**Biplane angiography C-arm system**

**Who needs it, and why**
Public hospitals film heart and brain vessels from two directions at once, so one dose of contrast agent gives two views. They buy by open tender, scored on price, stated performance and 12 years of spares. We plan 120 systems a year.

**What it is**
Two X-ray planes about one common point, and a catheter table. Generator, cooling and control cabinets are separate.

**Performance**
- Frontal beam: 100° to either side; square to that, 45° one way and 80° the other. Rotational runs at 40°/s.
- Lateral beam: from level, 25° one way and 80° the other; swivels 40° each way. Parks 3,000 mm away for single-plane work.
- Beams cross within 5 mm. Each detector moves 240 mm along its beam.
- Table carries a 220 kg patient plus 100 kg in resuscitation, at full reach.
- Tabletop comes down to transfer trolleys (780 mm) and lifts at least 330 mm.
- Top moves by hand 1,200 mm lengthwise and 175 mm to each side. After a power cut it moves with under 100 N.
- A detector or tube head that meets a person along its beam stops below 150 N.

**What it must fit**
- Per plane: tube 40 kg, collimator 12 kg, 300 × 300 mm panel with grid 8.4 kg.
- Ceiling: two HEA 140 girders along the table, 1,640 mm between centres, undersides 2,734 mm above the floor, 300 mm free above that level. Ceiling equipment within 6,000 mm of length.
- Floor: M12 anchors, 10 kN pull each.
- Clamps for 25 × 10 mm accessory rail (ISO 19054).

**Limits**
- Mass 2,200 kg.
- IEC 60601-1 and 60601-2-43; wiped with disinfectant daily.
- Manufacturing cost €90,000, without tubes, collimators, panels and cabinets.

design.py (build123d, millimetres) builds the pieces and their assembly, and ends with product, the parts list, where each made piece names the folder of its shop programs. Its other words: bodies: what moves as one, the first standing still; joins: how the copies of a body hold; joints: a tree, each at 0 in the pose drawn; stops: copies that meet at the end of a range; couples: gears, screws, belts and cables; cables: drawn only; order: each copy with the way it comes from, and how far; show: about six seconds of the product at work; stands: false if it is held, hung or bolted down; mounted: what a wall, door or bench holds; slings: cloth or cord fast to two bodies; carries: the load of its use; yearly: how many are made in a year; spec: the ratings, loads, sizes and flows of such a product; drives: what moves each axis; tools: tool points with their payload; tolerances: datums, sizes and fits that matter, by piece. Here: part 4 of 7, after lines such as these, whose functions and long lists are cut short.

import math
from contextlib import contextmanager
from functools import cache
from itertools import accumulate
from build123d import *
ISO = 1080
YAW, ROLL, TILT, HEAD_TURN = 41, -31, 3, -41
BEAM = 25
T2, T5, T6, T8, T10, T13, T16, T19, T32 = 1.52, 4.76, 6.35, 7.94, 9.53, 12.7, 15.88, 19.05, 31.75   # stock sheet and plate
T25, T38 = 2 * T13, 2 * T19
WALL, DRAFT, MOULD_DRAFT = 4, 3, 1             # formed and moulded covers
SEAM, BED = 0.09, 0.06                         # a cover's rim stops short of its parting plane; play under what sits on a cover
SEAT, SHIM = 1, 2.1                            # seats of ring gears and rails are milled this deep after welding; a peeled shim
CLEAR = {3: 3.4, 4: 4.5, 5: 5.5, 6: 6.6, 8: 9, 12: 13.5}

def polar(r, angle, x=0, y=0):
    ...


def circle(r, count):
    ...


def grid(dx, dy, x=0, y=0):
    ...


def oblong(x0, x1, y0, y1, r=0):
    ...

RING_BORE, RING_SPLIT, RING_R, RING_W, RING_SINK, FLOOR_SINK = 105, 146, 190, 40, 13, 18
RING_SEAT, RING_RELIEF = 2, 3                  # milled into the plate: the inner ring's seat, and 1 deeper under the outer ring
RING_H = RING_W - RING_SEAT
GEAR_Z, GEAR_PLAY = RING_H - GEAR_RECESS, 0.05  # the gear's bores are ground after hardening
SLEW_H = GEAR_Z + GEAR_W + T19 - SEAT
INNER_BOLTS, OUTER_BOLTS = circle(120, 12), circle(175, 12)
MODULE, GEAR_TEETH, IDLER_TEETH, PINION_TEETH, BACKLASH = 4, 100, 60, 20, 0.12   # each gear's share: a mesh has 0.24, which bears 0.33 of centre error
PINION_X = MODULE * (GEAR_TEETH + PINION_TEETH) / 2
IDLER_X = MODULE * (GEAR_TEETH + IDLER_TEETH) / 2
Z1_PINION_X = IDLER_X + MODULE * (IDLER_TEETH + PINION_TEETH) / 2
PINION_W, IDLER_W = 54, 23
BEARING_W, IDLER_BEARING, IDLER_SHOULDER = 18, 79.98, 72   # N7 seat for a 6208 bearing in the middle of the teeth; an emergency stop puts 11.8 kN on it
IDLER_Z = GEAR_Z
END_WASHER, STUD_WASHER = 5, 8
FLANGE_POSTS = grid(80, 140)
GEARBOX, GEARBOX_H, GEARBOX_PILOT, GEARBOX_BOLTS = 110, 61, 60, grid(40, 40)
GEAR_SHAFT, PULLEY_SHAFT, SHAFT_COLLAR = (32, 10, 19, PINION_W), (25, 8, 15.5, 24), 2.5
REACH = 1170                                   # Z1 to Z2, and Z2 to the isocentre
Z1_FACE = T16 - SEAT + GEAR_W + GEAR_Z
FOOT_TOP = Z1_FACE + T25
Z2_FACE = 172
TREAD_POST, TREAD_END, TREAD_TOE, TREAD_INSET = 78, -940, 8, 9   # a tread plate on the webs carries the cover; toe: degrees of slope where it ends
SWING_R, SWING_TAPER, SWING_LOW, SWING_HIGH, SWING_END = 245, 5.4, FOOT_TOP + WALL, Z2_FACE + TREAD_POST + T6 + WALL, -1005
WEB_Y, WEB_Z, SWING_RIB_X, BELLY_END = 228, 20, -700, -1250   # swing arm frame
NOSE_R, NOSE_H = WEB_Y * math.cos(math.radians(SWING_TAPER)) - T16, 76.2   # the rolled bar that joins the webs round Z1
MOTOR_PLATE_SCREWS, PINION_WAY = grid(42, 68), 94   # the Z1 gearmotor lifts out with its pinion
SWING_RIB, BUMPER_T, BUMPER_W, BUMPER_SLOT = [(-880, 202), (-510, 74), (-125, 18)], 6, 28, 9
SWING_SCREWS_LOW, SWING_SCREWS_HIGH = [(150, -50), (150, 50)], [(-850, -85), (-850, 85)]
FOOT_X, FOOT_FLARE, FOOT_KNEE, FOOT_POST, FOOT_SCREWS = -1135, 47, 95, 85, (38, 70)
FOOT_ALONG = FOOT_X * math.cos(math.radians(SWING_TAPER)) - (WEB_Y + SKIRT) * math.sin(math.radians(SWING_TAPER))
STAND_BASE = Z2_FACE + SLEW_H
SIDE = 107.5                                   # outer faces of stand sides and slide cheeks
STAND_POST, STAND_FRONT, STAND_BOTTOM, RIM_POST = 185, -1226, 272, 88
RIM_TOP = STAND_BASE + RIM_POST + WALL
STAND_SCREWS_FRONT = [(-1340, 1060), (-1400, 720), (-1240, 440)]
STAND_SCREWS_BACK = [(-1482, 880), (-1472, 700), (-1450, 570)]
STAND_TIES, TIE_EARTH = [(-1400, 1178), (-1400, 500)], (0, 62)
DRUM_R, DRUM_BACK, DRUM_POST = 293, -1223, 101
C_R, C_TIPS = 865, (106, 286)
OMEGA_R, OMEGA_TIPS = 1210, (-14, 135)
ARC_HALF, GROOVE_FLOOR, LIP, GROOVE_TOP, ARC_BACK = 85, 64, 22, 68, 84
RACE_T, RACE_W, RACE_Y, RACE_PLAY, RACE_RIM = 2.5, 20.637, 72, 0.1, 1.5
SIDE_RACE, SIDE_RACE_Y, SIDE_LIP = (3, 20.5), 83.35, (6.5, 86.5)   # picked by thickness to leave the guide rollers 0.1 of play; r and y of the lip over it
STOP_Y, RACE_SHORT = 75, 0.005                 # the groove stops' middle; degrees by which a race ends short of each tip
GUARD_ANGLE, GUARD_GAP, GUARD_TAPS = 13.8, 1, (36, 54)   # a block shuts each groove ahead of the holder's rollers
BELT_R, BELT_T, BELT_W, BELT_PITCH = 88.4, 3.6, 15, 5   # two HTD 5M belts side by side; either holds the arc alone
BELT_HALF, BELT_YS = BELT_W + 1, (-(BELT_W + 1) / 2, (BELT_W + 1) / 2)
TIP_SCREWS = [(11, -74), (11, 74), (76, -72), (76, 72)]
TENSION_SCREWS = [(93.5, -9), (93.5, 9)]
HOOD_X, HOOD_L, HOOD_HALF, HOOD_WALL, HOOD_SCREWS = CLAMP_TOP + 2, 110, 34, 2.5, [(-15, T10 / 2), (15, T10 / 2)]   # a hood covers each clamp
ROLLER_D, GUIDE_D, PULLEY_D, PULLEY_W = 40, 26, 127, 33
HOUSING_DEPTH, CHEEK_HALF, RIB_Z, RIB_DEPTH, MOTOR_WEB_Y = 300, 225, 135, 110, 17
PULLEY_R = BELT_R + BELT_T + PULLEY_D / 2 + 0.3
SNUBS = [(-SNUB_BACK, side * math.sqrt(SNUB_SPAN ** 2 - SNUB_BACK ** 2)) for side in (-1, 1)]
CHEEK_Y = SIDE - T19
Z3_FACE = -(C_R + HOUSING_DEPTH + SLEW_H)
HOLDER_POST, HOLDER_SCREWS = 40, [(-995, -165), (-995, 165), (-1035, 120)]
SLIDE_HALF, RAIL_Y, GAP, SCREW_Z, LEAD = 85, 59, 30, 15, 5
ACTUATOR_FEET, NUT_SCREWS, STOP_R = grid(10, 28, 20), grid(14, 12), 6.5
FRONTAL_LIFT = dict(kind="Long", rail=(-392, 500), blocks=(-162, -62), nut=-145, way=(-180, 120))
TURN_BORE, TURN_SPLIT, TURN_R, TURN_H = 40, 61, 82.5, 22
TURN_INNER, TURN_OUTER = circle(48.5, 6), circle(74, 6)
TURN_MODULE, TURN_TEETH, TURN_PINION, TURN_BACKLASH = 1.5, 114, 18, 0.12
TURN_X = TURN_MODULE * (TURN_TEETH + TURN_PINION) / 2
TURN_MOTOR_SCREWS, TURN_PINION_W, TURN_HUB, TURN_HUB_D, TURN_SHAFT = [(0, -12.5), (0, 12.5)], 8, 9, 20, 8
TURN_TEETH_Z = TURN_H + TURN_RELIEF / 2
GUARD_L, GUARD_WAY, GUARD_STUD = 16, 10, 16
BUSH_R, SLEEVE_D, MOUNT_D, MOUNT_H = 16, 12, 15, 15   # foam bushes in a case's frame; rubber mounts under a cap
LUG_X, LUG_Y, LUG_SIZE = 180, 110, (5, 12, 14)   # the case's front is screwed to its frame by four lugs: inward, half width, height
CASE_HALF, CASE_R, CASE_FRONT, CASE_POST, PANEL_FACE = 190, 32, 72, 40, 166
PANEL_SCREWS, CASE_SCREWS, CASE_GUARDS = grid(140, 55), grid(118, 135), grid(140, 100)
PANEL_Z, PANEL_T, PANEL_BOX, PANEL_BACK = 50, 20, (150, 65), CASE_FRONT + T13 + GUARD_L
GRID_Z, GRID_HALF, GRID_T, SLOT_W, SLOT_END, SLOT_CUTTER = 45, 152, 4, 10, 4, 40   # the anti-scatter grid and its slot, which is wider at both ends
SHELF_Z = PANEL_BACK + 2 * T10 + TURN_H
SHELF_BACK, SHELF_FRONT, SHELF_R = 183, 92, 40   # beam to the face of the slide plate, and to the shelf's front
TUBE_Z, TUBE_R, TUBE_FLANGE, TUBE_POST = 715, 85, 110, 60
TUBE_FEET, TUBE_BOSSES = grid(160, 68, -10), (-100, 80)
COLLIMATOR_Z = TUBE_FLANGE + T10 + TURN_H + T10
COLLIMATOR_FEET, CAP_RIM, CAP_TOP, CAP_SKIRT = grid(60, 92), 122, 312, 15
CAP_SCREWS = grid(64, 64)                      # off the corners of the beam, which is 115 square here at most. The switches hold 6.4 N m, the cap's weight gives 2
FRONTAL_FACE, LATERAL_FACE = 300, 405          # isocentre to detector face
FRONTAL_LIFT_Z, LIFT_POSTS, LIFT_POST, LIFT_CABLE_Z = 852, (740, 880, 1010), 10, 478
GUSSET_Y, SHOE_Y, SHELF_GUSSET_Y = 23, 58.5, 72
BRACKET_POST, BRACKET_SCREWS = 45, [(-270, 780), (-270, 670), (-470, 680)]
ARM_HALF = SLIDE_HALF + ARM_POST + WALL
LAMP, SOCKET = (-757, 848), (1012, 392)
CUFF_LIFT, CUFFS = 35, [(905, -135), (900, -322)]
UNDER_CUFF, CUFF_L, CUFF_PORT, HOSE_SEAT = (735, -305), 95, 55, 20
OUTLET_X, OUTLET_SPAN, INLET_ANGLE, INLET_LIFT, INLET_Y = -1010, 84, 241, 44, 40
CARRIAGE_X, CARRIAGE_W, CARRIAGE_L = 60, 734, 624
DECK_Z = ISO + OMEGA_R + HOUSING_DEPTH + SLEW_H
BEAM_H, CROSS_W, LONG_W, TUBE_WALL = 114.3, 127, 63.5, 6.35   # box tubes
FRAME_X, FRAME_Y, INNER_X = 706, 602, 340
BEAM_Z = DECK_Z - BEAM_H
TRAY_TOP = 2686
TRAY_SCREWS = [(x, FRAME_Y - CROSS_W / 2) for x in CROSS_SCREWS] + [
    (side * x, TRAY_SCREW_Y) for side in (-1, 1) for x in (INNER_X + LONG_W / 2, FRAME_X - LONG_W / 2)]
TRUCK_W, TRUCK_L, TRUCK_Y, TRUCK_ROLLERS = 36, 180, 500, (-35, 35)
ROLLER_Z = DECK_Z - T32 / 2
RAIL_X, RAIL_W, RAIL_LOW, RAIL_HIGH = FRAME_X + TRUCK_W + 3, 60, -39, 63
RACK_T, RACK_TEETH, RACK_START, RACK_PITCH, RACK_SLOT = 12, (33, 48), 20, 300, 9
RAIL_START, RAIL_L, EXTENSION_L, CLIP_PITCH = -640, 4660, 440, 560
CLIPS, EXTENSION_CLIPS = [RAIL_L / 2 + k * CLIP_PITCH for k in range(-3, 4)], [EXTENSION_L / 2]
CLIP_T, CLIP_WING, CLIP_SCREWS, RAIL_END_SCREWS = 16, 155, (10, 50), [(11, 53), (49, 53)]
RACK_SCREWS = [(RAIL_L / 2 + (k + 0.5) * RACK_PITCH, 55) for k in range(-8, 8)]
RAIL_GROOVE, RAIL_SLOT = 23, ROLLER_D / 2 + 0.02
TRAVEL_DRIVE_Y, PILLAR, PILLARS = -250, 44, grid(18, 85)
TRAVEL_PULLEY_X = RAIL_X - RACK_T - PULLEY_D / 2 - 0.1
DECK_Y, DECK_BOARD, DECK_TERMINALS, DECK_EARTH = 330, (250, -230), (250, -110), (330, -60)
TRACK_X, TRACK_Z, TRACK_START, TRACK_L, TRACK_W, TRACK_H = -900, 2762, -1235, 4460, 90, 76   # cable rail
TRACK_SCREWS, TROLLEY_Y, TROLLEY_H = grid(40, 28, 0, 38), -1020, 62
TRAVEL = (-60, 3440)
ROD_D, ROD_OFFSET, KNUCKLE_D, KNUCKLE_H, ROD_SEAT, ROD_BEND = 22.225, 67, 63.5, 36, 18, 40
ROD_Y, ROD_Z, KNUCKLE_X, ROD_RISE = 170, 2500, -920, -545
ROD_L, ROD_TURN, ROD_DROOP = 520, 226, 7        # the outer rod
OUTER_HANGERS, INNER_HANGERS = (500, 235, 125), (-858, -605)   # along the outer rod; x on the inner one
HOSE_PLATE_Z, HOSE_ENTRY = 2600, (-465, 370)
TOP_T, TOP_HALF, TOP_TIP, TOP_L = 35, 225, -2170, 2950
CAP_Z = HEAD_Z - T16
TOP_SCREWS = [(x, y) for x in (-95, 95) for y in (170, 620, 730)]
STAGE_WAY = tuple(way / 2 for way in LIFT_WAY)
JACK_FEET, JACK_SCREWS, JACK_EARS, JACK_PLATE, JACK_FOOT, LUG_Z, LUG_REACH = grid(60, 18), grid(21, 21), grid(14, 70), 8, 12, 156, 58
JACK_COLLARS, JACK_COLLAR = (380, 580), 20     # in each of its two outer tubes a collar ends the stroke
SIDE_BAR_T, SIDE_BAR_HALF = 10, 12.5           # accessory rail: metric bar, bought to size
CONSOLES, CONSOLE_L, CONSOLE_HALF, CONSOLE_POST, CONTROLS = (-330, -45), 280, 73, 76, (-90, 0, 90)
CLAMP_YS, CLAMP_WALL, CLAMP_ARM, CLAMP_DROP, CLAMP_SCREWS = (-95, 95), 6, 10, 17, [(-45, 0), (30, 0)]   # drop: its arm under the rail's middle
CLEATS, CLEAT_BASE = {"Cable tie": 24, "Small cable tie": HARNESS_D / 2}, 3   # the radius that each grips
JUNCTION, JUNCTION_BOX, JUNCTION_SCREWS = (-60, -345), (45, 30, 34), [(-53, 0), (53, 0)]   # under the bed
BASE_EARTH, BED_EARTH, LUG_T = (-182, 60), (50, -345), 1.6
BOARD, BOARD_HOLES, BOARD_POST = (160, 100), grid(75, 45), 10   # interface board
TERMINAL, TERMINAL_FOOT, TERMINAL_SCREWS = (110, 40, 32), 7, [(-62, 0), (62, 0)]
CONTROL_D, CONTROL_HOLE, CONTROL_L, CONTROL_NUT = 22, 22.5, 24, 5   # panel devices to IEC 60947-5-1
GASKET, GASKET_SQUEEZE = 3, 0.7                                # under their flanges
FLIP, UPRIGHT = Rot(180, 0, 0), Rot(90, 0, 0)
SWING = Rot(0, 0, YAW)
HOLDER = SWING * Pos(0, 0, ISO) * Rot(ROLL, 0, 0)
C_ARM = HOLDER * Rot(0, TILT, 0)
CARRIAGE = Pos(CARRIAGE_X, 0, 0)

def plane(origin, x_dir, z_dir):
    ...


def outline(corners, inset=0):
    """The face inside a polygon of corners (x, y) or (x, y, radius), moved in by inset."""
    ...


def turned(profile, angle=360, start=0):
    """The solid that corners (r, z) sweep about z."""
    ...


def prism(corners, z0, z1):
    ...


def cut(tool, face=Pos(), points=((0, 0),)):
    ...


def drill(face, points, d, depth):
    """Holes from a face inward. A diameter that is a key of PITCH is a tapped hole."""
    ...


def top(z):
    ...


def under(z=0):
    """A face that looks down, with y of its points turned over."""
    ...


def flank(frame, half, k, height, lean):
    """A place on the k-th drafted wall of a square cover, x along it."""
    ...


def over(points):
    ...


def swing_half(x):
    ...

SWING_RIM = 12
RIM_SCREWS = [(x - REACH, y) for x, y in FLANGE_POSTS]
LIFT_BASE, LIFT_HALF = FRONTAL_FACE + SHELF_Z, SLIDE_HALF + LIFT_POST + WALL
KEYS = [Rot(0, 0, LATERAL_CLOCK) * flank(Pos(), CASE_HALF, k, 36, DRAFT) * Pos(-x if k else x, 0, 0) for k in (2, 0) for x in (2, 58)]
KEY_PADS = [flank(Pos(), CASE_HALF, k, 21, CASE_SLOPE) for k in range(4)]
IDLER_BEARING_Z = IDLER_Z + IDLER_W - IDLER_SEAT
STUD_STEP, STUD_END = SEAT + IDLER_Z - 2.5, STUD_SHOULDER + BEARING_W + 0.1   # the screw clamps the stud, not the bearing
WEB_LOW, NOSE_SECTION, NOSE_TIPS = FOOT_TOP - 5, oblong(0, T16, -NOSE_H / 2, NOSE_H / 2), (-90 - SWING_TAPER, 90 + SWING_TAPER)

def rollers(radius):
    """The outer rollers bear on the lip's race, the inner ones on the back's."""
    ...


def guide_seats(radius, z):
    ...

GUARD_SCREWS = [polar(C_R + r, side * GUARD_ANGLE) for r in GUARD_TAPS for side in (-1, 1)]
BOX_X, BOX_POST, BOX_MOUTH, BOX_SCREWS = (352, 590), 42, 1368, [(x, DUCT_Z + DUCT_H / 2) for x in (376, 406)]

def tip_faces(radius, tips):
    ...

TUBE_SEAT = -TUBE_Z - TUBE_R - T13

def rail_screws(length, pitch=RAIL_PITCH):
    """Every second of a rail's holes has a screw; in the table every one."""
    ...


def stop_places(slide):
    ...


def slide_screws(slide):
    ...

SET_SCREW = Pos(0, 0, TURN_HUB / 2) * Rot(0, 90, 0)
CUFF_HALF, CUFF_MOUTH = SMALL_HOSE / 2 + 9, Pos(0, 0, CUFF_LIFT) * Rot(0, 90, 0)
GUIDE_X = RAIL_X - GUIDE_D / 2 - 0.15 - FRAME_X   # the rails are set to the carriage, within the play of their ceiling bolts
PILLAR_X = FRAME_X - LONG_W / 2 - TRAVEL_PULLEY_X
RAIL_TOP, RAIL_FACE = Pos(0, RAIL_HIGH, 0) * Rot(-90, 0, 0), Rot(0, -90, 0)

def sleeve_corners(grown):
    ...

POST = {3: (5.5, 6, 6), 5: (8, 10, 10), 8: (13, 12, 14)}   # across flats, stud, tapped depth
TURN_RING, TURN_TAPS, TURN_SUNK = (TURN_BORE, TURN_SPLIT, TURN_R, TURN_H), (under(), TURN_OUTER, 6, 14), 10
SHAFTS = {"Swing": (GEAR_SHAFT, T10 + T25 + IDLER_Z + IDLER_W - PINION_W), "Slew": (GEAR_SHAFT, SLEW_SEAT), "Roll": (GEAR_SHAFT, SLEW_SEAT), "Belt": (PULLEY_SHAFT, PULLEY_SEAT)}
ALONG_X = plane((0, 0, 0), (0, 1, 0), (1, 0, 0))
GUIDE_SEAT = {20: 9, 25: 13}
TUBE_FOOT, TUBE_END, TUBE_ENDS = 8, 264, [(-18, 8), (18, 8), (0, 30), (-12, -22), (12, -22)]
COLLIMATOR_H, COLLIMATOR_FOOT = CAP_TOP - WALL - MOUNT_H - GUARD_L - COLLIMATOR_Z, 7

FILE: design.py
def seated(place, leaving):
    """The straight end of a hose that lies in a mouth; the mouth looks along its z."""
    way, ends = place.z_axis.direction * (1 if leaving else -1), [(place * top(z)).position for z in (-HOSE_SEAT + 0.1, 12)]
    return [(tuple(p), tuple(way)) for p in ends[::1 if leaving else -1]]


def cuff_place(point, side, turn=0):
    return UPRIGHT * Pos(*point, side * (ARM_HALF + BED)) * Rot(0, 0, turn) * Rot(90 - 90 * side, 0, 0)


OUTLET = plane((OUTLET_X, SIDE, 0), (1, 0, 0), (0, 1, 0))
INLET = UPRIGHT * Rot(0, 0, INLET_ANGLE) * plane((C_R - INLET_LIFT, T13 / 2, -INLET_Y), (1, 0, 0), (0, -1, 0))
CUFF_PLACES = [Pos(0, 0, BEAM) * place for place in (cuff_place(CUFFS[0], 1), cuff_place(CUFFS[1], 1), cuff_place(UNDER_CUFF, -1, -90))]
COLLAR_PLACE = UPRIGHT * Pos(*SOCKET, LIFT_HALF)
TIP_MOUTH = UPRIGHT * tip_faces(OMEGA_R, OMEGA_TIPS)[0] * Pos(ARC_BACK / 2, 0, HOSE_SEAT)
HOSE_Z = ROD_Z - KNUCKLE_H - ROD_OFFSET
OUTER_ROD = Pos(KNUCKLE_X, ROD_Y, ROD_Z) * Rot(0, 0, ROD_TURN) * Rot(0, ROD_DROOP, 0)
LOOP_Y, (LOOP_TOP, LOOP_BOTTOM) = -ARM_HALF - CUFF_LIFT, (z + BEAM for _, z in CUFFS)
RAIL_HOSE = [
    *seated(Pos(TRACK_X, TROLLEY_Y, TRACK_Z - TROLLEY_H) * FLIP, True), (-925, -945, 2580), (-1033, -740, 2477), (-1180, -500, 2415), (-1290, -320, 2372),
    *[(tuple((OUTER_ROD * Pos(x, 0, -ROD_OFFSET)).position), tuple(-OUTER_ROD.x_axis.direction)) for x in (OUTER_HANGERS[0] + 20, OUTER_HANGERS[-1] - 20)],
    (-945, 142, 2399), *[((x, ROD_Y, HOSE_Z), (1, 0, 0)) for x in (INNER_HANGERS[0] - 20, INNER_HANGERS[-1] + 20)],
    (-480, 270, 2440), *seated(Pos(*HOSE_ENTRY, HOSE_PLATE_Z) * FLIP, False)]
LOOP_HOSE = [
    *seated(Pos(BOX_X[1], 0, BOX_MOUTH) * Rot(0, 90, 0), True), (720, 12, 1335), (880, 15, 1255), (1058, 10, 1112), (1214, 0, 890), (1320, -10, 598), (1378, -30, 314),
    (1412, -65, 79), (1410, -125, -40), (1361, -195, -70), (1310, -245, 27), (1305, -262, 178), (1320, -272, 325), (1276, -288, 437), (1168, -300, 464), (1048, -275, 434),
    (1006, -200, 398), *seated(COLLAR_PLACE * top(HOSE_SEAT), False)]
CARRIER_HOSE = [*seated(CUFF_PLACES[0] * CUFF_MOUTH, True), ((1028, LOOP_Y, LOOP_TOP), (1, 0, 0)), ((1124, LOOP_Y, (LOOP_TOP + LOOP_BOTTOM) / 2), (0, 0, -1)),
                ((1028, LOOP_Y, LOOP_BOTTOM), (-1, 0, 0)), *seated(CUFF_PLACES[1] * CUFF_MOUTH, False)]
ARM_HOSE = [*seated(CUFF_PLACES[2] * CUFF_MOUTH, True), (760, 150, -415), (865, 112, -490), (1020, 55, -482), (1150, 10, -412), *seated(TIP_MOUTH, False)]
INLET_MOUTH = Rot(0, TILT, 0) * INLET * top(T13)
TUBE_HOSE = [   # in the holder's frame; it reaches round the C at the end of the slide with 100 to spare
    *seated(OUTLET * top(HOSE_SEAT), True), ((OUTLET_X, 175, 0), (0, 1, 0)), (-995, 330, 35), (-965, 500, 110), (-925, 645, 95), (-880, 685, -55), (-835, 615, -215), (-775, 465, -360),
    (-705, 290, -485), (-600, 120, -570), *[(tuple((INLET_MOUTH * top(z)).position), tuple(-INLET_MOUTH.z_axis.direction)) for z in (70, 0.1 - HOSE_SEAT)]]


TOP_TAPS = (under(), over(TOP_SCREWS), 8, 20)


def make_tabletop():
    half = [(120, TOP_TIP, 40), (120, TOP_TIP + 260, 50), (185, TOP_TIP + 330, 50), (205, TOP_TIP + 1080, 300), (TOP_HALF, TOP_TIP + 1200, 300), (TOP_HALF, TOP_TIP + TOP_L, 40)]
    corners = half + [(-x, y, r) for x, y, r in half[::-1]]
    with BuildPart() as part:
        add(Solid.make_loft([(top(z) * outline(corners, inset)).outer_wire() for z, inset in ((0, 34), (TOP_T - 12, 0), (TOP_T, 0))], ruled=True))
        drill(*TOP_TAPS)
    return part.part


def jack_bore(neck, low, collar):
    """Corners (r, z) up the inside of a tube that slides on that radius."""
    start, end = collar - STAGE_WAY[1], collar + JACK_COLLAR - STAGE_WAY[0]
    return [(neck + 0.05, low), (neck + 0.05, start), (neck + 4.05, start), (neck + 4.05, end), (0, end)]


FOOT_TAPS, JACK_TAPS = (under(T25), JACK_FEET, 8, JACK_FOOT), (top(CAP_Z), JACK_SCREWS, 8, 15)


def make_jack():
    """Motor, gear and brake stand in line under the screw."""
    collar = JACK_COLLARS[0]
    with BuildPart() as part:
        add(turned([(0, T25), (34, T25), (34, collar), (38, collar), (38, collar + JACK_COLLAR), (0, collar + JACK_COLLAR)]))
        add(prism(oblong(-72, 72, -30, 30, 8), T25, T25 + JACK_FOOT))
        drill(*FOOT_TAPS)
    return part.part


def make_jack_tube():
    low, collar = LUG_Z - JACK_PLATE, JACK_COLLARS[1]
    with BuildPart() as part:
        add(turned([*jack_bore(34, low, JACK_COLLARS[0]), (0, collar + JACK_COLLAR), (48, collar + JACK_COLLAR), (48, collar), (44, collar), (44, low)]))
        for side in (-1, 1):
            add(prism(oblong(-25, 25, *sorted((side * 35, side * 81))), low, LUG_Z))
        drill(top(LUG_Z), JACK_EARS, CLEAR[8], JACK_PLATE)
    return part.part


def make_jack_rod():
    low = JACK_COLLARS[1] - STAGE_WAY[1] - 25
    with BuildPart() as part:
        add(turned([*jack_bore(44, low, JACK_COLLARS[1]), (0, CAP_Z), (54, CAP_Z), (54, low)]))
        drill(*JACK_TAPS)
    return part.part


def make_edge_guard(grown):
    with BuildPart() as part:
        extrude(outline(sleeve_corners(grown + 2)) - outline(sleeve_corners(grown + 0.1)), 34)
    return part.part


def make_rail_clamp():
    """In the console's frame."""
    face, z = -CONSOLE_HALF - 0.5 - CLAMP_WALL, CLAMP_DROP - T5
    back, high, low = face - SIDE_BAR_T - CLAMP_WALL, z + SIDE_BAR_HALF + CLAMP_WALL, -T5 - CLAMP_ARM
    with BuildPart() as part:
        add(UPRIGHT * prism([(back, low, 3), (45, low, 3), (45, -T5), (face + CLAMP_WALL, -T5), (face + CLAMP_WALL, high, 3), (back, high, 3)], -18, 18))
        cut(UPRIGHT * prism(oblong(face - SIDE_BAR_T - 0.02, face + 0.02, z - SIDE_BAR_HALF - 0.02, z + SIDE_BAR_HALF + 0.02), -18, 18))
        cut(UPRIGHT * prism(oblong(back, face, z - 8.5, z + 8.5), -18, 18))
        add(Pos(face - SIDE_BAR_T / 2, 0, low) * turned([(0, 0), (5, 0), (5, -8), (15, -8, 2), (15, -22, 4), (0, -22)]))
        drill(top(-T5), CLAMP_SCREWS, CLEAR[6], CLAMP_ARM)
    return part.part


def pillar_taps(length):
    return [(face, [(0, 0)], 5, 12) for face in (under(), top(length))]


def make_pillar(length):
    with BuildPart() as part:
        extrude(outline(circle(POST[5][0] / math.sqrt(3), 6)), length)
        for taps in pillar_taps(length):
            drill(*taps)
    return part.part


def make_junction_box():
    x, y, height = JUNCTION_BOX
    with BuildPart() as part:
        extrude(outline(oblong(-x - 15, x + 15, -10, 10, 3)), TERMINAL_FOOT)
        extrude(outline(oblong(-x, x, -y, y, 6)), height)
        drill(top(TERMINAL_FOOT), JUNCTION_SCREWS, CLEAR[5], TERMINAL_FOOT)
    return part.part


# ---------------------------------------------------------------- assembly: each copy's place, body, joins and step
PLACES, BODIES, JOINS, ORDER = {}, {"frame": []}, [], [[]]
JOINTS, COUPLES, DRIVES, STOPS, SLINGS, MOUNTED, BOARDS, TERMINALS, EARTHS, TIES = [], [], [], [], [], [], {}, {}, {}, {}
X, Y, Z, DOWN = (1, 0, 0), (0, 1, 0), (0, 0, 1), (0, 0, -1)


def xyz(place, point=(0, 0, 0)):
    return [round(v, 3) for v in (place * Pos(*point)).position]


def heading(place, way=Z):
    return [round(v, 6) for v in (place * Pos(*way)).position - place.position]


def copies(piece, shape):
    return [place * shape for place in PLACES[piece]]


def lay(body, piece, place):
    PLACES.setdefault(piece, []).append(place)
    BODIES.setdefault(body, []).append(f"{piece}-{len(PLACES[piece])}")
    return BODIES[body][-1]


def step(names, place, way=Z, travel=80, **more):
    """The next step of the order; way is in the axes of place."""
    ORDER[-1].append({"put": names, "from": heading(place, way), "travel": travel, **more})


def put(body, piece, place, way=Z, travel=80, **joins):
    """One copy in a step of its own; joins: weld=[copies], glue=[copies] and so on."""
    name = lay(body, piece, place)
    step([name], place, way, travel)
    JOINS.extend([name, other, how] for how, others in joins.items() for other in others)
    return name


def thread_in(body, piece, place, how="threaded", **joins):
    name = lay(body, piece, place)
    ORDER[-1].append({"put": [name], "in_place": how})
    JOINS.extend([name, other, kind] for kind, others in joins.items() for other in others)
    return name


def screw(body, piece, face, points=((0, 0),), travel=None, leave=None):
    """Screws, nuts, posts or rollers that stand on a face and go in along its z, with thread locker; leave: the way by which each comes there, from its point."""
    names = [lay(body, piece, face * Pos(*p)) for p in points]
    travel = travel or (int(piece.split("x")[-1]) + 2 if piece.startswith(("Cap", "Cover", "Counter", "Set")) else 36 if piece.startswith(("Load", "Eccentric")) else 24)
    for name, point in zip(names, points) if leave else ():
        step([name], face, path=[heading(face, (0, 0, travel)), heading(face, leave(point))])
    if not leave:
        step(names, face, Z, travel)
    return names


def sideways(point):
    return 0, math.copysign(400, point[1]), 0


@contextmanager
def aside(name, place, way=Z, travel=200, **more):
    """Builds a group on the bench, then puts it."""
    ORDER.append([])
    yield
    steps = ORDER.pop()
    ORDER[-1].append({"group": name, "steps": steps})
    step(["@" + name], place, way, travel, **more)


def joint(name, kind, on, moves, place, way=Z, span=None, **more):
    JOINTS.append({"name": name, "type": kind, "on": on, "moves": moves, "at": xyz(place), "axis": heading(place, way), **({"range": list(span)} if span else {}), **more})


def drive(name, motor, rated, speed):
    """The amplifiers limit each servo to 1.5 times the rating. A brake holds up to 3 times the rating, and teeth."""
    DRIVES.append({"joint": name, "by": motor, "rated": rated, "peak": 1.5 * rated, "speed": speed, "brake": True})


def follow(rotor, name, ratio, between, **more):
    COUPLES.append({"follows": rotor, "drive": name, "ratio": round(ratio, 5), "between": between, **more})


def stop(name, span, pairs):
    STOPS.extend({"joint": name, "at": end, "between": pair} for end, pair in zip(span, pairs))


def control(body, piece, face, wall=WALL):
    put(body, "Panel gasket", face * top(-GASKET_SQUEEZE), Z, 10)
    put(body, piece, face * top(GASKET - GASKET_SQUEEZE), Z, CONTROL_L + 6)
    put(body, "Panel nut", face * under(-wall), Z, CONTROL_L)


def clad(body, piece, frame, screws, seat, post, lamp=None, across=(), soles=None):
    """The two halves of a cover, on posts that stand on faces at y = -seat and +seat. 
    across: where a post joins half to half; soles: the place of each half's sole."""
    names = []
    for half, face, points, way in (("near", top(seat), screws, Z), ("far", under(-seat), over(screws), DOWN)):
        face = frame * UPRIGHT * face
        screw(body, "Long post" if post == STAND_POST else f"Post M5x{post}", face, points)
        if lamp and half == "near":
            with aside("cover with lamp", frame * UPRIGHT, way, 300):
                names.append(put(body, f"{piece} {half}", frame * UPRIGHT))
                control(body, "Lamp", face * Pos(*lamp, post + WALL))
        elif soles:
            with aside(f"{half} cover with sole", frame * UPRIGHT, way, 300):
                names.append(put(body, f"{piece} {half}", frame * UPRIGHT))
                put(body, "Lift sole", soles[half], (0, -1, 0), ARM_HALF, glue=names[-1:])
        else:
            names.append(put(body, f"{piece} {half}", frame * UPRIGHT, way, 300))
        if across and half == "near":
            screw(body, "Box post", face * under(post), over(across))
        screw(body, "Cover screw M5x10", face * top(post + WALL), [*points, *(across if half == "near" else over(across))])
    return names

def board(body, face):
    screw(body, "Post M3x10", face, BOARD_HOLES)
    put(body, "Interface board", face * top(BOARD_POST), Z, 20)
    BOARDS[body] = face * top(BOARD_POST + 1.6)
    screw(body, "Cap screw M3x6", BOARDS[body], BOARD_HOLES)


def terminals(name, body, face):
    put(body, "Terminal block", face, Z, 20)
    screw(body, "Cap screw M5x16", face * top(TERMINAL_FOOT), TERMINAL_SCREWS)
    TERMINALS[name] = face


def earth(name, body, face):
    """A protective conductor's own screw, on a spot left bare."""
    put(body, "Earth lug", face, Z, 10)
    screw(body, "Cap screw M6x10", face * top(LUG_T))
    EARTHS[name] = face


def gland(body, face, plate, piece="Harness gland"):
    put(body, piece, face, Z, 14, press=[plate])


def tie(name, body, face, plate, piece="Cable tie", leave=None):
    copy = lay(body, piece, face)
    step([copy], face, Z, 10, **({"path": [heading(face, (0, 0, 10)), leave]} if leave else {}))
    JOINS.append([copy, plate, "glue"])
    TIES[name] = face * top(CLEAT_BASE + CLEATS[piece])


def gearmotor(kind, body, rotor, place, plate, wheel, phase=0, way=DOWN, travel=110):
    """A gearmotor on the back of a plate, with its pinion or pulley; place is its flange."""
    (shaft, seat), turn = SHAFTS[kind], place * Rot(0, 0, phase)
    hub, tight = shaft[3], shaft is GEAR_SHAFT
    motor = [lay(body, f"{kind} gearmotor", place), lay(rotor, f"{kind} shaft", turn)]
    step(motor, place, way, travel)
    screw(body, "Countersunk M8x30" if plate == T19 else "Countersunk M8x20", place * top(plate), GEARBOX_BOLTS)
    name = put(rotor, wheel, turn * top(seat), Z, hub + 2, press=motor[1:] if tight else ())
    put(rotor, "Pinion washer" if tight else "End washer", turn * top(seat + hub), Z, 10)
    screw(rotor, "Countersunk M8x20", turn * top(seat + hub + END_WASHER))
    joint(rotor, "hinge", body, rotor, place * top(seat))
    return motor, name


def mesh(count, ratio, turn):
    """The angle of a pinion at +x whose wheel stands at turn."""
    return 180 + 180 / count - ratio * turn


def slew_drive(kind, body, rotor, face, turn=0):
    ratio = GEAR_TEETH / PINION_TEETH
    return gearmotor(kind, body, rotor, face * Pos(PINION_X, 0, -T19), T19, "Pinion", mesh(PINION_TEETH, ratio, turn))


def slew(name, on, moves, face, span, fitted, rated, speed, turn=0, travel=80):
    """Ring and gear on the plate whose face is given; returns what bolts the next link's flange on."""
    (motor, pinion), turned_face = fitted, face * Rot(0, 0, turn)
    step([lay(on, "Slewing ring inner", face * top(-RING_SEAT)), lay(moves, "Slewing ring outer", turned_face * top(-RING_SEAT))], face, Z, travel)
    screw(on, "Cap screw M12x40", face * top(RING_H - RING_SINK), INNER_BOLTS, travel)
    gear = put(moves, "Ring gear", turned_face * top(GEAR_Z), Z, travel)
    joint(name, "hinge", on, moves, face * top(RING_H / 2), Z, span)
    follow(f"{name} rotor", name, -GEAR_TEETH / PINION_TEETH, [pinion, gear])
    drive(name, motor, rated, speed)
    return lambda **way: screw(moves, "Cap screw M12x60", turned_face * top(SLEW_H), OUTER_BOLTS, **way)


def housing(body, name, frame, radius, angle):
    """The welded holder or saddle; returns its frame, with x outward from the isocentre."""
    out = frame * UPRIGHT * Rot(0, 0, angle)
    flange = put(body, "Flange", out * plane((radius + HOUSING_DEPTH + T19, 0, 0), Y, (-1, 0, 0)))
    inward = tuple(-v for v in (*polar(1, angle), 0))
    first = put(body, f"{name} cheek", frame * UPRIGHT * top(-SIDE), inward, weld=[flange])
    ribs = [put(body, "Housing rib", out * Pos(radius, y, 0) * UPRIGHT, (-1, 0, 0), 300, weld=[flange, first]) for y in (RIB_Z + T13, -RIB_Z)]
    put(body, "Motor web", out * Pos(radius + PULLEY_R, 0, MOTOR_WEB_Y + T10) * FLIP, (-1, 0, 0), 300, weld=[flange, *ribs])
    put(body, f"{name} cheek", frame * UPRIGHT * top(CHEEK_Y), Z, weld=[flange, *ribs])
    return out, ribs


def arc_drive(body, name, out, radius):
    """Gearmotor and idlers; returns the motor, its pulley, and what threads the belt round it."""
    web, inward = out * Pos(radius + PULLEY_R, 0, MOTOR_WEB_Y + T10) * FLIP, lambda point: (-300, 0, 0)
    motor, pulley = gearmotor("Belt", body, f"{name} rotor", web, T10, "Belt pulley", way=(-1, 0, 0), travel=330)
    idlers = screw(body, "Belt idler", web * top(T10), SNUBS, leave=inward)
    screw(body, "Nut M12", web * under(), SNUBS, 16, inward)
    return motor, pulley, lambda y: thread_in(body, "Belt loop", out * Pos(radius + PULLEY_R, 0, y), "wound", tie=idlers)


def arc_rollers(body, out, radius):
    for side in (out, out * FLIP):
        screw(body, "Eccentric roller", side * top(-CHEEK_Y), rollers(radius))
        screw(body, "Roller nut", side * under(-SIDE), rollers(radius))
    for z in (-SIDE + T19 / 2, SIDE - T19 / 2):
        for seat in guide_seats(radius, z):
            screw(body, "Guide roller", out * seat)


def dress_arc(body, name, frame, tips, beam):
    """The races slide in round the arc; the belt track, which only the belts press on, is bonded."""
    flat, round_arc = frame * UPRIGHT, {"at": xyz(frame), "axis": heading(frame, Y), "angle": tips[1] - tips[0]}
    for side in (1, -1):
        seats = {"lip": top(side * RACE_Y), "back": top(side * RACE_Y), "side": top(side * (SIDE_RACE_Y + T2 / 2) - T2 / 2) * Rot(0, 0, sum(tips) / 2 - 90)}
        for race, seat in seats.items():
            step([lay(body, f"{name} {race} race", flat * seat)], flat, (0, 0, side), 30, turn=round_arc)
    put(body, f"{name} track", flat, (*polar(1, sum(tips) / 2), 0), 180, glue=[beam])


def close_arc(body, name, frame, radius, tips, fitted, plates=("Tip plate", "Tip plate")):
    """Once the arc lies in its rollers: the tip plates and stops, which keep the rollers in their grooves, the clamps, the belts and the hoods."""
    names = []
    for face, plate in zip(tip_faces(radius, tips), plates):
        tip = frame * UPRIGHT * face
        names.append(put(body, plate, tip, X, 100))
        screw(body, "Countersunk M6x20", tip * top(T10), TIP_SCREWS)
        for side in (-1, 1):
            put(body, "Groove stop", tip * Pos(0, side * STOP_Y, 0), (0, side, 0), 25, glue=names[-1:])
        put(body, "Belt clamp", tip, X, 20)
        screw(body, "Cap screw M5x40", tip * top(T10), TENSION_SCREWS)
    for y in BELT_YS:
        belt = thread_in(body, f"{name} belt", frame * UPRIGHT * top(y), "wound")
        fitted[2](y)
    for face in tip_faces(radius, tips):
        put(body, f"{name} clamp hood", frame * UPRIGHT * face, X, 20)
        screw(body, "Countersunk M3x10", frame * UPRIGHT * face * ALONG_X * top(HOOD_X + HOOD_WALL), HOOD_SCREWS)
    return belt, names


def arc_joint(name, on, moves, frame, radius, span, fitted, belt, rated, speed):
    joint(name, "hinge", on, moves, frame, Y, span)
    follow(f"{name} rotor", name, (radius + BELT_R + BELT_T) / (PULLEY_D / 2), [fitted[1], belt], unit=True)   # a belt fast at both ends works as a rack
    drive(name, fitted[0], rated, speed)


def guides(name, slide, frame, rail_body, block_body):
    """Rails, blocks, stops and actuator on a rail plate."""
    (start, length), kind, rotor = slide["rail"], slide["kind"], f"{name} rotor"
    blocks = []
    for y in (-RAIL_Y, RAIL_Y):
        put(rail_body, f"{kind} rail", frame * Pos(start, y, 0), Z, 30)
        screw(rail_body, "Cap screw M5x20", frame * Pos(start, y, GUIDE_SEAT[20]), [(x, 0) for x in rail_screws(length)], 45)
        blocks = [put(block_body, "Small block", frame * Pos(x, y, 0), (-1, 0, 0), x - start + 45) for x in slide["blocks"][::-1]][::-1]
    stops = screw(rail_body, "Cap screw M8x12", frame, stop_places(slide), 60)
    axis = frame * Pos(0, 0, SCREW_Z) * Rot(0, -90, 0)
    unit = [lay(rail_body, f"{kind} screw servo", frame), lay(rotor, f"{kind} ball screw", axis), lay(block_body, f"{kind} ball nut", frame * Pos(slide["nut"], 0, 0))]
    step(unit, frame, Z, 80)
    screw(rail_body, "Cap screw M5x16", frame * top(7), ACTUATOR_FEET, 60)
    joint(rotor, "hinge", rail_body, rotor, axis)
    return unit, list(zip(blocks, stops))


def slide_joint(name, slide, frame, rail_body, block_body, fitted, rails_move=False, **way):
    unit, ends = fitted
    screw(block_body, "Countersunk M5x20", frame * top(GAP + T13), slide_screws(slide), **way)
    span, ends = ([-v for v in slide["way"][::-1]], ends[::-1]) if rails_move else (slide["way"], ends)
    joint(name, "slide", *((block_body, rail_body) if rails_move else (rail_body, block_body)), frame * Pos(slide["nut"], 0, SCREW_Z), X, span)
    stop(name, span, [list(pair) for pair in ends])
    follow(f"{name} rotor", name, (-360 if rails_move else 360) / LEAD, unit[1:], unit=True)
    drive(name, unit[:2], 1400, 100 if slide["kind"] == "Long" else 10)


def turn_motor(name, body, face, turn):
    """On the plate whose face is given; turn: the wheel's angle on it."""
    rotor, place = f"{name} rotor", face * Pos(TURN_X, 0, -T10)
    shaft = place * Rot(0, 0, mesh(TURN_PINION, TURN_TEETH / TURN_PINION, turn))
    motor = [lay(body, "Turn gearmotor", place), lay(rotor, "Turn shaft", shaft)]
    step(motor, place, DOWN, 170)
    screw(body, "Countersunk M3x16", place * top(T10), TURN_MOTOR_SCREWS)
    hub = shaft * top(T10 + TURN_TEETH_Z - TURN_HUB)
    pinion = put(rotor, "Turn pinion", hub, Z, 22)
    screw(rotor, "Set screw M4x6", hub * SET_SCREW * top(9.5))
    joint(rotor, "hinge", body, rotor, hub)
    return motor, pinion


def turn_ring(plate_body, gear_body, face, turn, length):
    wheel = face * Rot(0, 0, turn)
    gear = put(gear_body, "Turn gear", wheel * top(TURN_H), DOWN, 30)
    step([lay(gear_body, "Turn ring inner", wheel), lay(plate_body, "Turn ring outer", face)], face, DOWN, 30)
    screw(gear_body, f"Cap screw M6x{length}", wheel * under(TURN_SUNK), TURN_INNER, 90)
    return gear


def turn_joint(name, on, face, turn, fitted, gear, plate_turns):
    """face looks away from the plate; the joint's axis looks the same way."""
    joint(name, "hinge", on, name, face * top(TURN_H / 2), Z, (-135 - turn, 135 - turn))
    ratio = TURN_TEETH / TURN_PINION
    follow(f"{name} rotor", name, ratio if plate_turns else -ratio, [fitted[1], gear], **({"planet": True} if plate_turns else {}))
    drive(name, fitted[0], 20, 28)


def source(side, body, frame, turn):
    """X-ray tube and collimator; frame lies on the tube's axis, z toward the isocentre."""
    name = f"{side.lower()} collimator"
    tube = put(body, "X-ray tube", frame, Z, 60)
    screw(body, "Cap screw M8x20", frame * top(TUBE_FOOT - TUBE_R), TUBE_FEET, 230)
    spun = frame * Rot(0, 0, turn)
    face = spun * under(COLLIMATOR_Z - T10)
    gear = turn_ring(name, body, face, turn, 30)
    with aside(f"{name} plate", spun, Z, 60):
        put(name, "Collimator plate", face * top(-T10))
        fitted = turn_motor(name, name, face, turn)
    screw(name, "Countersunk M6x20", face * under(-T10), TURN_OUTER)
    put(name, "Collimator", spun * top(COLLIMATOR_Z), Z, 90)
    screw(name, "Cap screw M6x16", spun * top(COLLIMATOR_Z + COLLIMATOR_FOOT), COLLIMATOR_FEET)
    turn_joint(name, body, face, -turn, fitted, gear, plate_turns=True)
    return tube, spun


def guard(name, face, points):
    """Four sprung switches on a face, and the slide on which they let a cover give; returns the cover's body."""
    body = f"{name} guard"
    for point in points:
        unit = [lay(name, "Guard switch", face * Pos(*point)), lay(body, "Guard plunger", face * Pos(*point))]
        step(unit, face, Z, GUARD_STUD + 2)
    joint(body, "slide", name, body, face, Z, (-GUARD_WAY, 0), holds_by=unit[::-1])
    stop(body, (-GUARD_WAY, 0), [unit[::-1]] * 2)
    return body


def source_cap(side, spun):
    body = guard(f"{side.lower()} collimator", spun * top(COLLIMATOR_Z + COLLIMATOR_H), CAP_SCREWS)
    screw(body, "Guard mount", spun * top(CAP_TOP - WALL - MOUNT_H), CAP_SCREWS)
    with aside(f"{side.lower()} cap", spun, Z, 215):
        cap = put(body, f"{side} cap", spun * top(CAP_RIM))
        thread_in(body, f"{side} cap tape", spun * top(CAP_RIM), "wound", glue=[cap])
        put(body, f"{side} skirt", spun * under(CAP_RIM), Z, glue=[cap])
    screw(body, "Cover screw M5x10", spun * top(CAP_TOP), CAP_SCREWS)


def shelf(body, head, plate):
    """The bracket that carries a detector; head lies on the detector's face, z away from the isocentre."""
    face = head * top(SHELF_Z) * Rot(0, 180, 0)
    base = put(body, "Shelf", face * top(-T10), Z, weld=[plate])
    for y in (SHELF_GUSSET_Y + T10, -SHELF_GUSSET_Y):
        put(body, "Shelf gusset", head * Pos(T13 - SHELF_BACK, y, SHELF_Z + T10) * UPRIGHT, (1, 1, 0), weld=[plate, base])
    return face


def detector(side, body, head, face, turn, clock=0):
    """clock: how far the case stands turned on its axis' zero."""
    name, spun, frontal = f"{side.lower()} detector", head * Rot(0, 0, turn + clock), side == "Frontal"
    front, rear = spun * under(CASE_FRONT), spun * top(CASE_FRONT + T13)
    fitted = turn_motor(name, body, face, -turn - clock)
    with aside(name, head, DOWN, 120):
        put(name, "Panel plate", spun * top(PANEL_BACK))
        case = guard(name, spun * under(PANEL_BACK), CASE_GUARDS)
        with aside(f"{name} frame", spun, DOWN):
            frame = put(case, f"{side} case frame", spun * top(CASE_FRONT))
            for point in CASE_GUARDS:
                bush = put(case, "Guard bush", spun * Pos(*point, CASE_FRONT), Z, 16, press=[frame])
                put(case, "Guard sleeve", spun * Pos(*point, CASE_FRONT), Z, 16, glue=[bush])
        screw(case, "Countersunk M5x20", front, CASE_GUARDS)
        panel = put(name, "Flat panel", spun, DOWN)
        screw(name, "Cap screw M5x20", spun * top(PANEL_BACK + T10), PANEL_SCREWS)
        catch = put(name, "Grid catch", spun * top(PANEL_Z), DOWN, 20, glue=[panel])
        with aside(f"{name} front", front, Z, 90):
            nose = put(case, "Case front" if frontal else "Lateral case front", front)
            put(case, "Touch face", spun, Z, 90, glue=[nose])
            thread_in(case, "Case tape", front, "wound", glue=[nose])
            for x, y in grid(LUG_X, LUG_Y):
                put(case, "Case lug", front * Pos(x, y) * Rot(0, 0, 180 * (x < 0)), DOWN, 20, glue=[nose])
        screw(case, "Countersunk M4x20", rear, grid(LUG_X, LUG_Y))
        put(name, "Grid", spun * top(GRID_Z), (0, -1, 0), 2 * CASE_HALF, magnet=[catch])
        gear = turn_ring(body, name, face, -turn - clock, 30)
        screw(case, f"Post M5x{CASE_POST}", rear, CASE_SCREWS)
        back = put(case, "Frontal case rear" if frontal else "Case rear", rear, Z, 90)
        screw(case, "Cover screw M5x10", rear * top(CASE_POST + WALL), CASE_SCREWS)
        for place in KEY_PADS if frontal else KEYS:
            put(case, "Key pad" if frontal else "Key", (rear if frontal else front) * place, Z, 10, glue=[back if frontal else nose])
    screw(body, "Countersunk M6x20", face * under(-T10), TURN_OUTER)
    turn_joint(name, body, face, -turn, fitted, gear, plate_turns=False)
    return panel


# Floor plate and swing arm
Z1 = SWING * top(Z1_FACE) * Rot(0, 180, 0)
Z2 = SWING * Pos(-REACH, 0, Z2_FACE)
Z3 = SWING * Pos(Z3_FACE, 0, ISO) * Rot(0, 90, 0)
WEBS = [SWING * Pos(0, side * WEB_Y, 0) * Rot(0, 0, side * SWING_TAPER) * UPRIGHT for side in (-1, 1)]


def build_swing_arm():
    MOUNTED.append(put("frame", "Floor plate", SWING))
    gear = put("frame", "Ring gear", Z1 * top(GEAR_Z), DOWN)
    step([lay("swing", "Floor ring inner", Z1 * top(-RING_SEAT)), lay("frame", "Floor ring outer", Z1 * top(-RING_SEAT))], SWING)
    screw("frame", "Cap screw M12x60", Z1 * under(FLOOR_SINK - RING_SEAT), OUTER_BOLTS)
    with aside("swing arm", SWING, Z, 120):
        foot = put("swing", "Swing foot", SWING * top(Z1_FACE))
        rib = put("swing", "Swing rib", SWING * Pos(SWING_RIB_X - T16, 0, 0) * ALONG_X, DOWN, weld=[foot])
        nose = put("swing", "Swing nose", SWING * top(WEB_LOW - NOSE_H / 2), DOWN, weld=[foot])
        webs = [put("swing", "Swing web", place, way, weld=[foot, rib, nose]) for place, way in ((WEBS[0] * top(-T16), Z), (WEBS[1], DOWN))]
        put("swing", "Swing top", Z2 * top(-T19), weld=webs)
        put("swing", "Swing belly", SWING * top(WEB_Z), DOWN, weld=[*webs, rib])
        axle = Z1 * Pos(IDLER_X, 0, 0)
        put("swing", "Idler stud", axle * top(-SEAT))
        with aside("idler", axle, Z, 30):
            idler = put("idler", "Idler", axle * top(IDLER_Z) * Rot(0, 0, mesh(IDLER_TEETH, 0, 0)))
            rings = [lay("idler", "Idler bearing outer", axle * top(IDLER_BEARING_Z)), lay("swing", "Idler bearing inner", axle * top(IDLER_BEARING_Z))]
            step(rings, axle, Z, IDLER_W)
            JOINS.append([rings[0], idler, "press"])
        put("swing", "Stud washer", axle * top(STUD_END - SEAT), Z, 10)
        screw("swing", "Countersunk M12x90", axle * top(STUD_END - SEAT + STUD_WASHER))
        fitted = slew_drive("Slew", "swing", "stand swivel rotor", Z2)
        for side in (-1, 1):
            tie(("swing", side), "swing", SWING * Pos(-380, side * 105, FOOT_TOP) * Rot(0, 0, 180), foot)
    screw("swing", "Countersunk M12x45", SWING * top(FOOT_TOP), INNER_BOLTS)
    flange = Z1 * Pos(Z1_PINION_X, 0, -T25 - T10)
    with aside("swing drive", SWING, Z, 120):
        put("swing", "Motor plate", flange)
        motor, pinion = gearmotor("Swing", "swing", "swing rotor", flange, T10, "Pinion", 180)
    screw("swing", "Cap screw M8x25", flange * FLIP, MOTOR_PLATE_SCREWS)
    joint("swing", "hinge", "frame", "swing", SWING * top(Z1_FACE - RING_H / 2), Z, (-45 - YAW, 225 - YAW))
    joint("idler", "hinge", "swing", "idler", axle * top(IDLER_BEARING_Z + BEARING_W / 2))
    follow("idler", "swing", -GEAR_TEETH / IDLER_TEETH, [idler, gear], planet=True)
    follow("swing rotor", "idler", -IDLER_TEETH / PINION_TEETH, [pinion, idler])
    drive("swing", motor, 400, 10)
    bolt = slew("stand swivel", "swing", "stand", Z2, (-135, 135), fitted, 570, 10)
    screw("swing", f"Post M5x{TREAD_POST}", SWING * top(Z2_FACE), SWING_SCREWS_HIGH)
    put("swing", "Swing tread", SWING, Z, 200)
    with aside("swing cover", SWING, Z, 280):
        hood = put("swing", "Swing cover", SWING * top(SWING_RIM))
        for side, lift in ((-1, 0), (1, -BUMPER_T)):
            wall = SWING * Pos(0, side * swing_half(0), SWING_RIM) * Rot(0, 0, side * SWING_TAPER) * Rot(90 + side * DRAFT, 0, 0)
            put("swing", "Bumper", wall * top(lift), (0, 0, -side), 10, glue=[hood])
    screw("swing", "Cover screw M5x10", SWING * top(SWING_LOW), SWING_SCREWS_LOW)
    screw("swing", "Cover screw M5x16", SWING * top(SWING_HIGH), SWING_SCREWS_HIGH)
    return bolt


def build_stand(bolt):
    side_view = SWING * UPRIGHT
    with aside("stand", SWING, Z, 120):
        flange = put("stand", "Flange", Z2 * top(SLEW_H - T19))
        sides = [put("stand", "Stand side", side_view * top(-SIDE), Y, weld=[flange])]
        ties = [SWING * Pos(x, 0, z) * plane((0, 0, 0), Y, (-1, 0, 0)) for x, z in STAND_TIES]
        names = [put("stand", "Stand tie", tie, (-1, 0, 0), weld=sides) for tie in ties]
        sides.append(put("stand", "Stand side", side_view * top(CHEEK_Y), Z, weld=[flange, *names]))
        put("stand", "Stand face", Z3 * top(-T19), weld=sides)
    bolt()
    for half, face, points, way in (("near", WEBS[0], [(FOOT_ALONG, z) for z in FOOT_SCREWS], Z), ("far", WEBS[1] * FLIP, [(FOOT_ALONG, -z) for z in FOOT_SCREWS], DOWN)):
        screw("swing", f"Post M5x{FOOT_POST}", face, points)
        put("swing", f"Foot cover {half}", side_view, way, 300)
        screw("swing", "Cover screw M5x10", face * top(FOOT_POST + WALL + 0.07), points)
    fitted = gearmotor("Roll", "stand", "roll rotor", Z3 * Pos(PINION_X, 0, -T19), T19, "Pinion", mesh(PINION_TEETH, GEAR_TEETH / PINION_TEETH, ROLL), travel=90)
    board("stand", ties[0] * top(T10))
    terminals("stand", "stand", ties[1] * top(T10))
    earth("stand", "stand", ties[1] * Pos(*TIE_EARTH, T10))
    for side, plate in zip((1, -1), sides):
        tie(("stand", side), "stand", SWING * plane((-1280, side * CHEEK_Y, 500), (-1, 0, 2), (0, -side, 0)), plate, leave=heading(SWING, (400, 0, 0)))
    screw("stand", f"Post M5x{RIM_POST}", SWING * top(STAND_BASE), RIM_SCREWS, leave=sideways)
    step([lay("stand", "Stand rim", SWING * top(STAND_BOTTOM))], SWING, path=[heading(SWING, (0, 0, 80)), heading(SWING, (500, 0, 0))])
    screw("stand", "Cover screw M5x10", SWING * top(RIM_TOP), RIM_SCREWS[:2], leave=sideways)
    put("stand", "Toe plate", SWING * top(RIM_TOP), X, 400)
    screw("stand", "Cover screw M5x16", SWING * top(RIM_TOP + WALL), RIM_SCREWS[2:])
    return fitted


def build_c_arm(fitted):
    bolt = slew("roll", "stand", "holder", Z3, (-120 - ROLL, 120 - ROLL), fitted, 670, 50, ROLL)
    clad("stand", "Stand front", SWING, STAND_SCREWS_FRONT, SIDE, STAND_POST)
    backs = clad("stand", "Stand back", SWING, STAND_SCREWS_BACK, SIDE, STAND_POST)
    put("stand", "Stand strip", SWING * UPRIGHT, Z, 70, glue=backs[:1])
    with aside("holder", HOLDER, X, 120):
        out, _ = housing("holder", "Holder", HOLDER, C_R, 180)
    bolt()
    fitted = arc_drive("holder", "C slide", out, C_R)
    arc_rollers("holder", out, C_R)
    for side in (out, out * FLIP):
        for angle in (-GUARD_ANGLE, GUARD_ANGLE):
            put("holder", "Groove guard", side * Rot(0, 0, angle) * Pos(C_R, 0, 0) * UPRIGHT, (-1, 0, 0), 100)
        screw("holder", "Cap screw M4x30", side * top(SIDE), GUARD_SCREWS)
    outlet = put("holder", "Hose outlet", HOLDER * OUTLET, Z, 30)
    screw("holder", "Cap screw M5x25", HOLDER * OUTLET * top(T13), [(0, -OUTLET_SPAN), (0, OUTLET_SPAN)])
    face = HOLDER * Pos(-C_R - HOUSING_DEPTH, 0, 0) * Rot(0, 90, 0)
    screw("holder", f"Post M5x{DRUM_POST}", face, FLANGE_POSTS)
    put("holder", "Drum", face * top(DRUM_BACK + C_R + HOUSING_DEPTH), Z, 380)
    screw("holder", "Cover screw M5x10", face * top(DRUM_POST + WALL), FLANGE_POSTS)
    flat, lift = C_ARM * UPRIGHT, C_ARM * plane((-SHELF_BACK, 0, FRONTAL_LIFT_Z), Z, (-1, 0, 0))
    with aside("C", C_ARM, X, 60, turn={"at": xyz(C_ARM), "axis": heading(C_ARM, Y), "angle": -100}):
        beam = put("C", "C beam", flat)
        shoes = [put("C", "Tube shoe", flat * top(z), Y, weld=[beam]) for z in (SHOE_Y, -SHOE_Y - T19)]
        put("C", "Tube plate", C_ARM * top(TUBE_SEAT), weld=shoes)
        gussets = [put("C", "Tip gusset", flat * top(z), (1, -1, 0), weld=[beam]) for z in (GUSSET_Y, -GUSSET_Y - T13)]
        put("C", "Lift saddle", lift, DOWN, weld=gussets)
        inlet = put("C", "Hose inlet", C_ARM * INLET, (-1, 0, 0), weld=[beam])
        dress_arc("C", "C", C_ARM, C_TIPS, beam)
    belt, _ = close_arc("C", "C", C_ARM, C_R, C_TIPS, fitted)
    arc_joint("C slide", "holder", "C", C_ARM, C_R, (-50 - TILT, 90 - TILT), fitted, belt, 900, 15)
    clad("holder", "Holder cover", HOLDER, HOLDER_SCREWS, SIDE, HOLDER_POST)
    tube, spun = source("Frontal", "C", C_ARM * top(-TUBE_Z), HEAD_TURN)
    SLINGS.append([thread_in("holder", "Tube hose", HOLDER, glue=[outlet, inlet]), "holder", "C"])
    clad("C", "Pod", C_ARM, [(u, -TUBE_Z) for u in TUBE_BOSSES], TUBE_R + 1, TUBE_POST)
    source_cap("Frontal", spun)
    head = C_ARM * top(FRONTAL_FACE)
    with aside("detector lift", C_ARM, X, 80):
        face = shelf("lift", head, put("lift", "Lift plate", lift))
        fitted = guides("detector lift", FRONTAL_LIFT, lift, "lift", "C")
    slide_joint("detector lift", FRONTAL_LIFT, lift, "lift", "C", fitted, rails_move=True, leave=lambda point: (-260, 0, 0))
    panel = detector("Frontal", "lift", head, face, HEAD_TURN)
    clad("C", "Bracket cover", C_ARM, BRACKET_SCREWS, GUSSET_Y + T13, BRACKET_POST)
    clad("lift", "Lift housing", C_ARM, [(T13 / 2 - SHELF_BACK, z) for z in LIFT_POSTS], SLIDE_HALF, LIFT_POST,
         soles={"near": C_ARM * under(LIFT_BASE + WALL), "far": C_ARM * top(LIFT_BASE)})
    return panel


# Ceiling
SWIVEL = plane((0, 0, DECK_Z), Y, DOWN)
RAILS = [CARRIAGE * plane((side * RAIL_X, RAIL_START + RAIL_L * (side > 0), ROLLER_Z), (side, 0, 0), (0, -side, 0)) for side in (-1, 1)]
EXTENSION = RAILS[0] * top(-T32 - EXTENSION_L)
BRACKETS = [(EXTENSION, EXTENSION_CLIPS[0]), *[(RAILS[0], z) for z in CLIPS[1::2]]]


def clip_screws(place, z):
    screw("frame", "Countersunk M8x30", place * RAIL_TOP * top(CLIP_T), [(x, -z) for x in CLIP_SCREWS])


def hang_rail(side, place):
    with aside(f"{side} rail", place, (0, -1, 0), 120):
        rail = put("frame", "Rack rail" if side == "left" else "Ceiling rail", place)
        for z in CLIPS:
            if side == "right" or z not in (z for _, z in BRACKETS):
                MOUNTED.append(put("frame", "Clip", place * top(z - T32 / 2), Y, 50))
                clip_screws(place, z)
    return rail

def build_carriage():
    rails = [hang_rail(side, place) for side, place in zip(("left", "right"), RAILS)]
    for place, rail in zip(RAILS, rails):
        put("frame", "Rail race", place * Pos(0, -RAIL_SLOT, 0), (-1, 0, 0), 30, glue=[rail])
    rack = put("frame", "Travel rack", RAILS[0] * top(RACK_START), (-1, 0, 0), 20)
    screw("frame", "Cap screw M5x16", RAILS[0] * RAIL_FACE * top(5), RACK_SCREWS)
    floor = CARRIAGE * top(BEAM_Z)
    with aside("carriage", Pos(), (0, -1, 0), 1300):
        first = put("carriage", "Cross tube", floor * Pos(0, CROSS_W / 2 - FRAME_Y, 0))
        inner = [put("carriage", "Inner tube", floor * Pos(side * (INNER_X + LONG_W / 2), 0, 0) * Rot(0, 0, 90), X, weld=[first]) for side in (-1, 1)]
        second = put("carriage", "Cross tube", floor * Pos(0, FRAME_Y - CROSS_W / 2, 0), Y, weld=inner)
        sides = [put("carriage", "Side tube", floor * Pos(side * (FRAME_X - LONG_W / 2), 0, 0) * Rot(0, 0, 90), (0, -side, 0), weld=[first, second]) for side in (-1, 1)]
        plate = put("carriage", "Hose plate", top(HOSE_PLATE_Z), Z, 100, weld=[sides[0], inner[0]])
        deck = put("carriage", "Deck", SWIVEL * top(-T19), DOWN, weld=inner)
        trucks = [CARRIAGE * Rot(0, 0, turn) * Pos(FRAME_X, y, DECK_Z - T32) for turn in (180, 0) for y in (-TRUCK_Y, TRUCK_Y)]
        for k, truck in enumerate(trucks):
            put("carriage", "Truck", truck, X, weld=[sides[k // 2]])
        wheels = []
        for truck in trucks:
            wheels += screw("carriage", "Load roller", truck * plane((TRUCK_W, 0, T32 / 2), Y, X), [(y, 0) for y in TRUCK_ROLLERS])
            screw("carriage", "Guide roller", truck * top(T32), [(GUIDE_X, 0)])
        screw("carriage", f"Post M8x{PILLAR}", CARRIAGE * Pos(LONG_W / 2 - FRAME_X, TRAVEL_DRIVE_Y, DECK_Z), PILLARS)
        flange = CARRIAGE * Pos(-TRAVEL_PULLEY_X, TRAVEL_DRIVE_Y, DECK_Z + PILLAR + T10) * FLIP
        with aside("travel drive", Pos(), Z, 60):
            put("carriage", "Drive plate", flange)
            motor, pinion = gearmotor("Belt", "carriage", "travel rotor", flange, T10, "Travel pinion")
        screw("carriage", "Cap screw M8x20", flange * FLIP, [(x - PILLAR_X, y) for x, y in PILLARS])
        fitted = slew_drive("Slew", "carriage", "omega swivel rotor", SWIVEL)
        board("carriage", SWIVEL * Pos(DECK_BOARD[1], DECK_BOARD[0], 0) * under(-T19) * Rot(0, 0, 90))
        terminals("carriage", "carriage", Pos(*DECK_TERMINALS, DECK_Z + T19))
        earth("carriage", "carriage", Pos(*DECK_EARTH, DECK_Z + T19))
        for name, angle in (("deck in", 142), ("deck board", -30)):
            tie(name, "carriage", Rot(0, 0, angle + 180) * Pos(-165, 0, DECK_Z + T19), deck)
    ends, buffers = [], []
    in_groove = Pos(RAIL_GROOVE / 2, -(LIP + GROOVE_TOP) / 2, -T32) * Rot(0, 0, 90)   # a urethane block meets the first roller at each end of both rails
    for place in RAILS:
        for bracket, face, points in ((top(-T32), under(-T32), over(RAIL_END_SCREWS)), (top(RAIL_L), top(RAIL_L + T32), RAIL_END_SCREWS)):
            ends.append(put("frame", "End bracket", place * bracket, Y, 120))
            screw("frame", "Countersunk M8x50", place * face, points)
            buffers.append(put("frame", "Groove stop", place * face * in_groove, Y, 25, glue=ends[-1:]))
    MOUNTED.extend(ends)
    put("frame", "Rail extension", EXTENSION, DOWN)
    bolt = slew("omega swivel", "carriage", "saddle", SWIVEL, (-45, 45), fitted, 570, 6, travel=300)
    joint("travel", "slide", "frame", "carriage", CARRIAGE * top(ROLLER_Z), Y, TRAVEL)
    stop("travel", TRAVEL, [[wheels[4], buffers[3]], [wheels[7], buffers[2]]])
    follow("travel rotor", "travel", 360 / math.pi / PULLEY_D, [pinion, rack], unit=True)
    drive("travel", motor, 960, 140)
    for half, place, way, side in (("front", CARRIAGE * under(TRAY_TOP), Z, -1), ("rear", CARRIAGE * top(TRAY_TOP), DOWN, 1)):
        tray = put("carriage", f"Carriage tray {half}", place, way, 150)
        screw("carriage", "Cover screw M5x10", CARRIAGE * under(BEAM_Z - WALL), [(x, -side * y) for x, y in TRAY_SCREWS])
        if side < 0:
            put("carriage", "Buffer", flank(place, CARRIAGE_L, 2, 36, DRAFT) * Pos(CARRIAGE_W - 85, 0, 0), Z, 20, glue=[tray])
    return bolt, plate
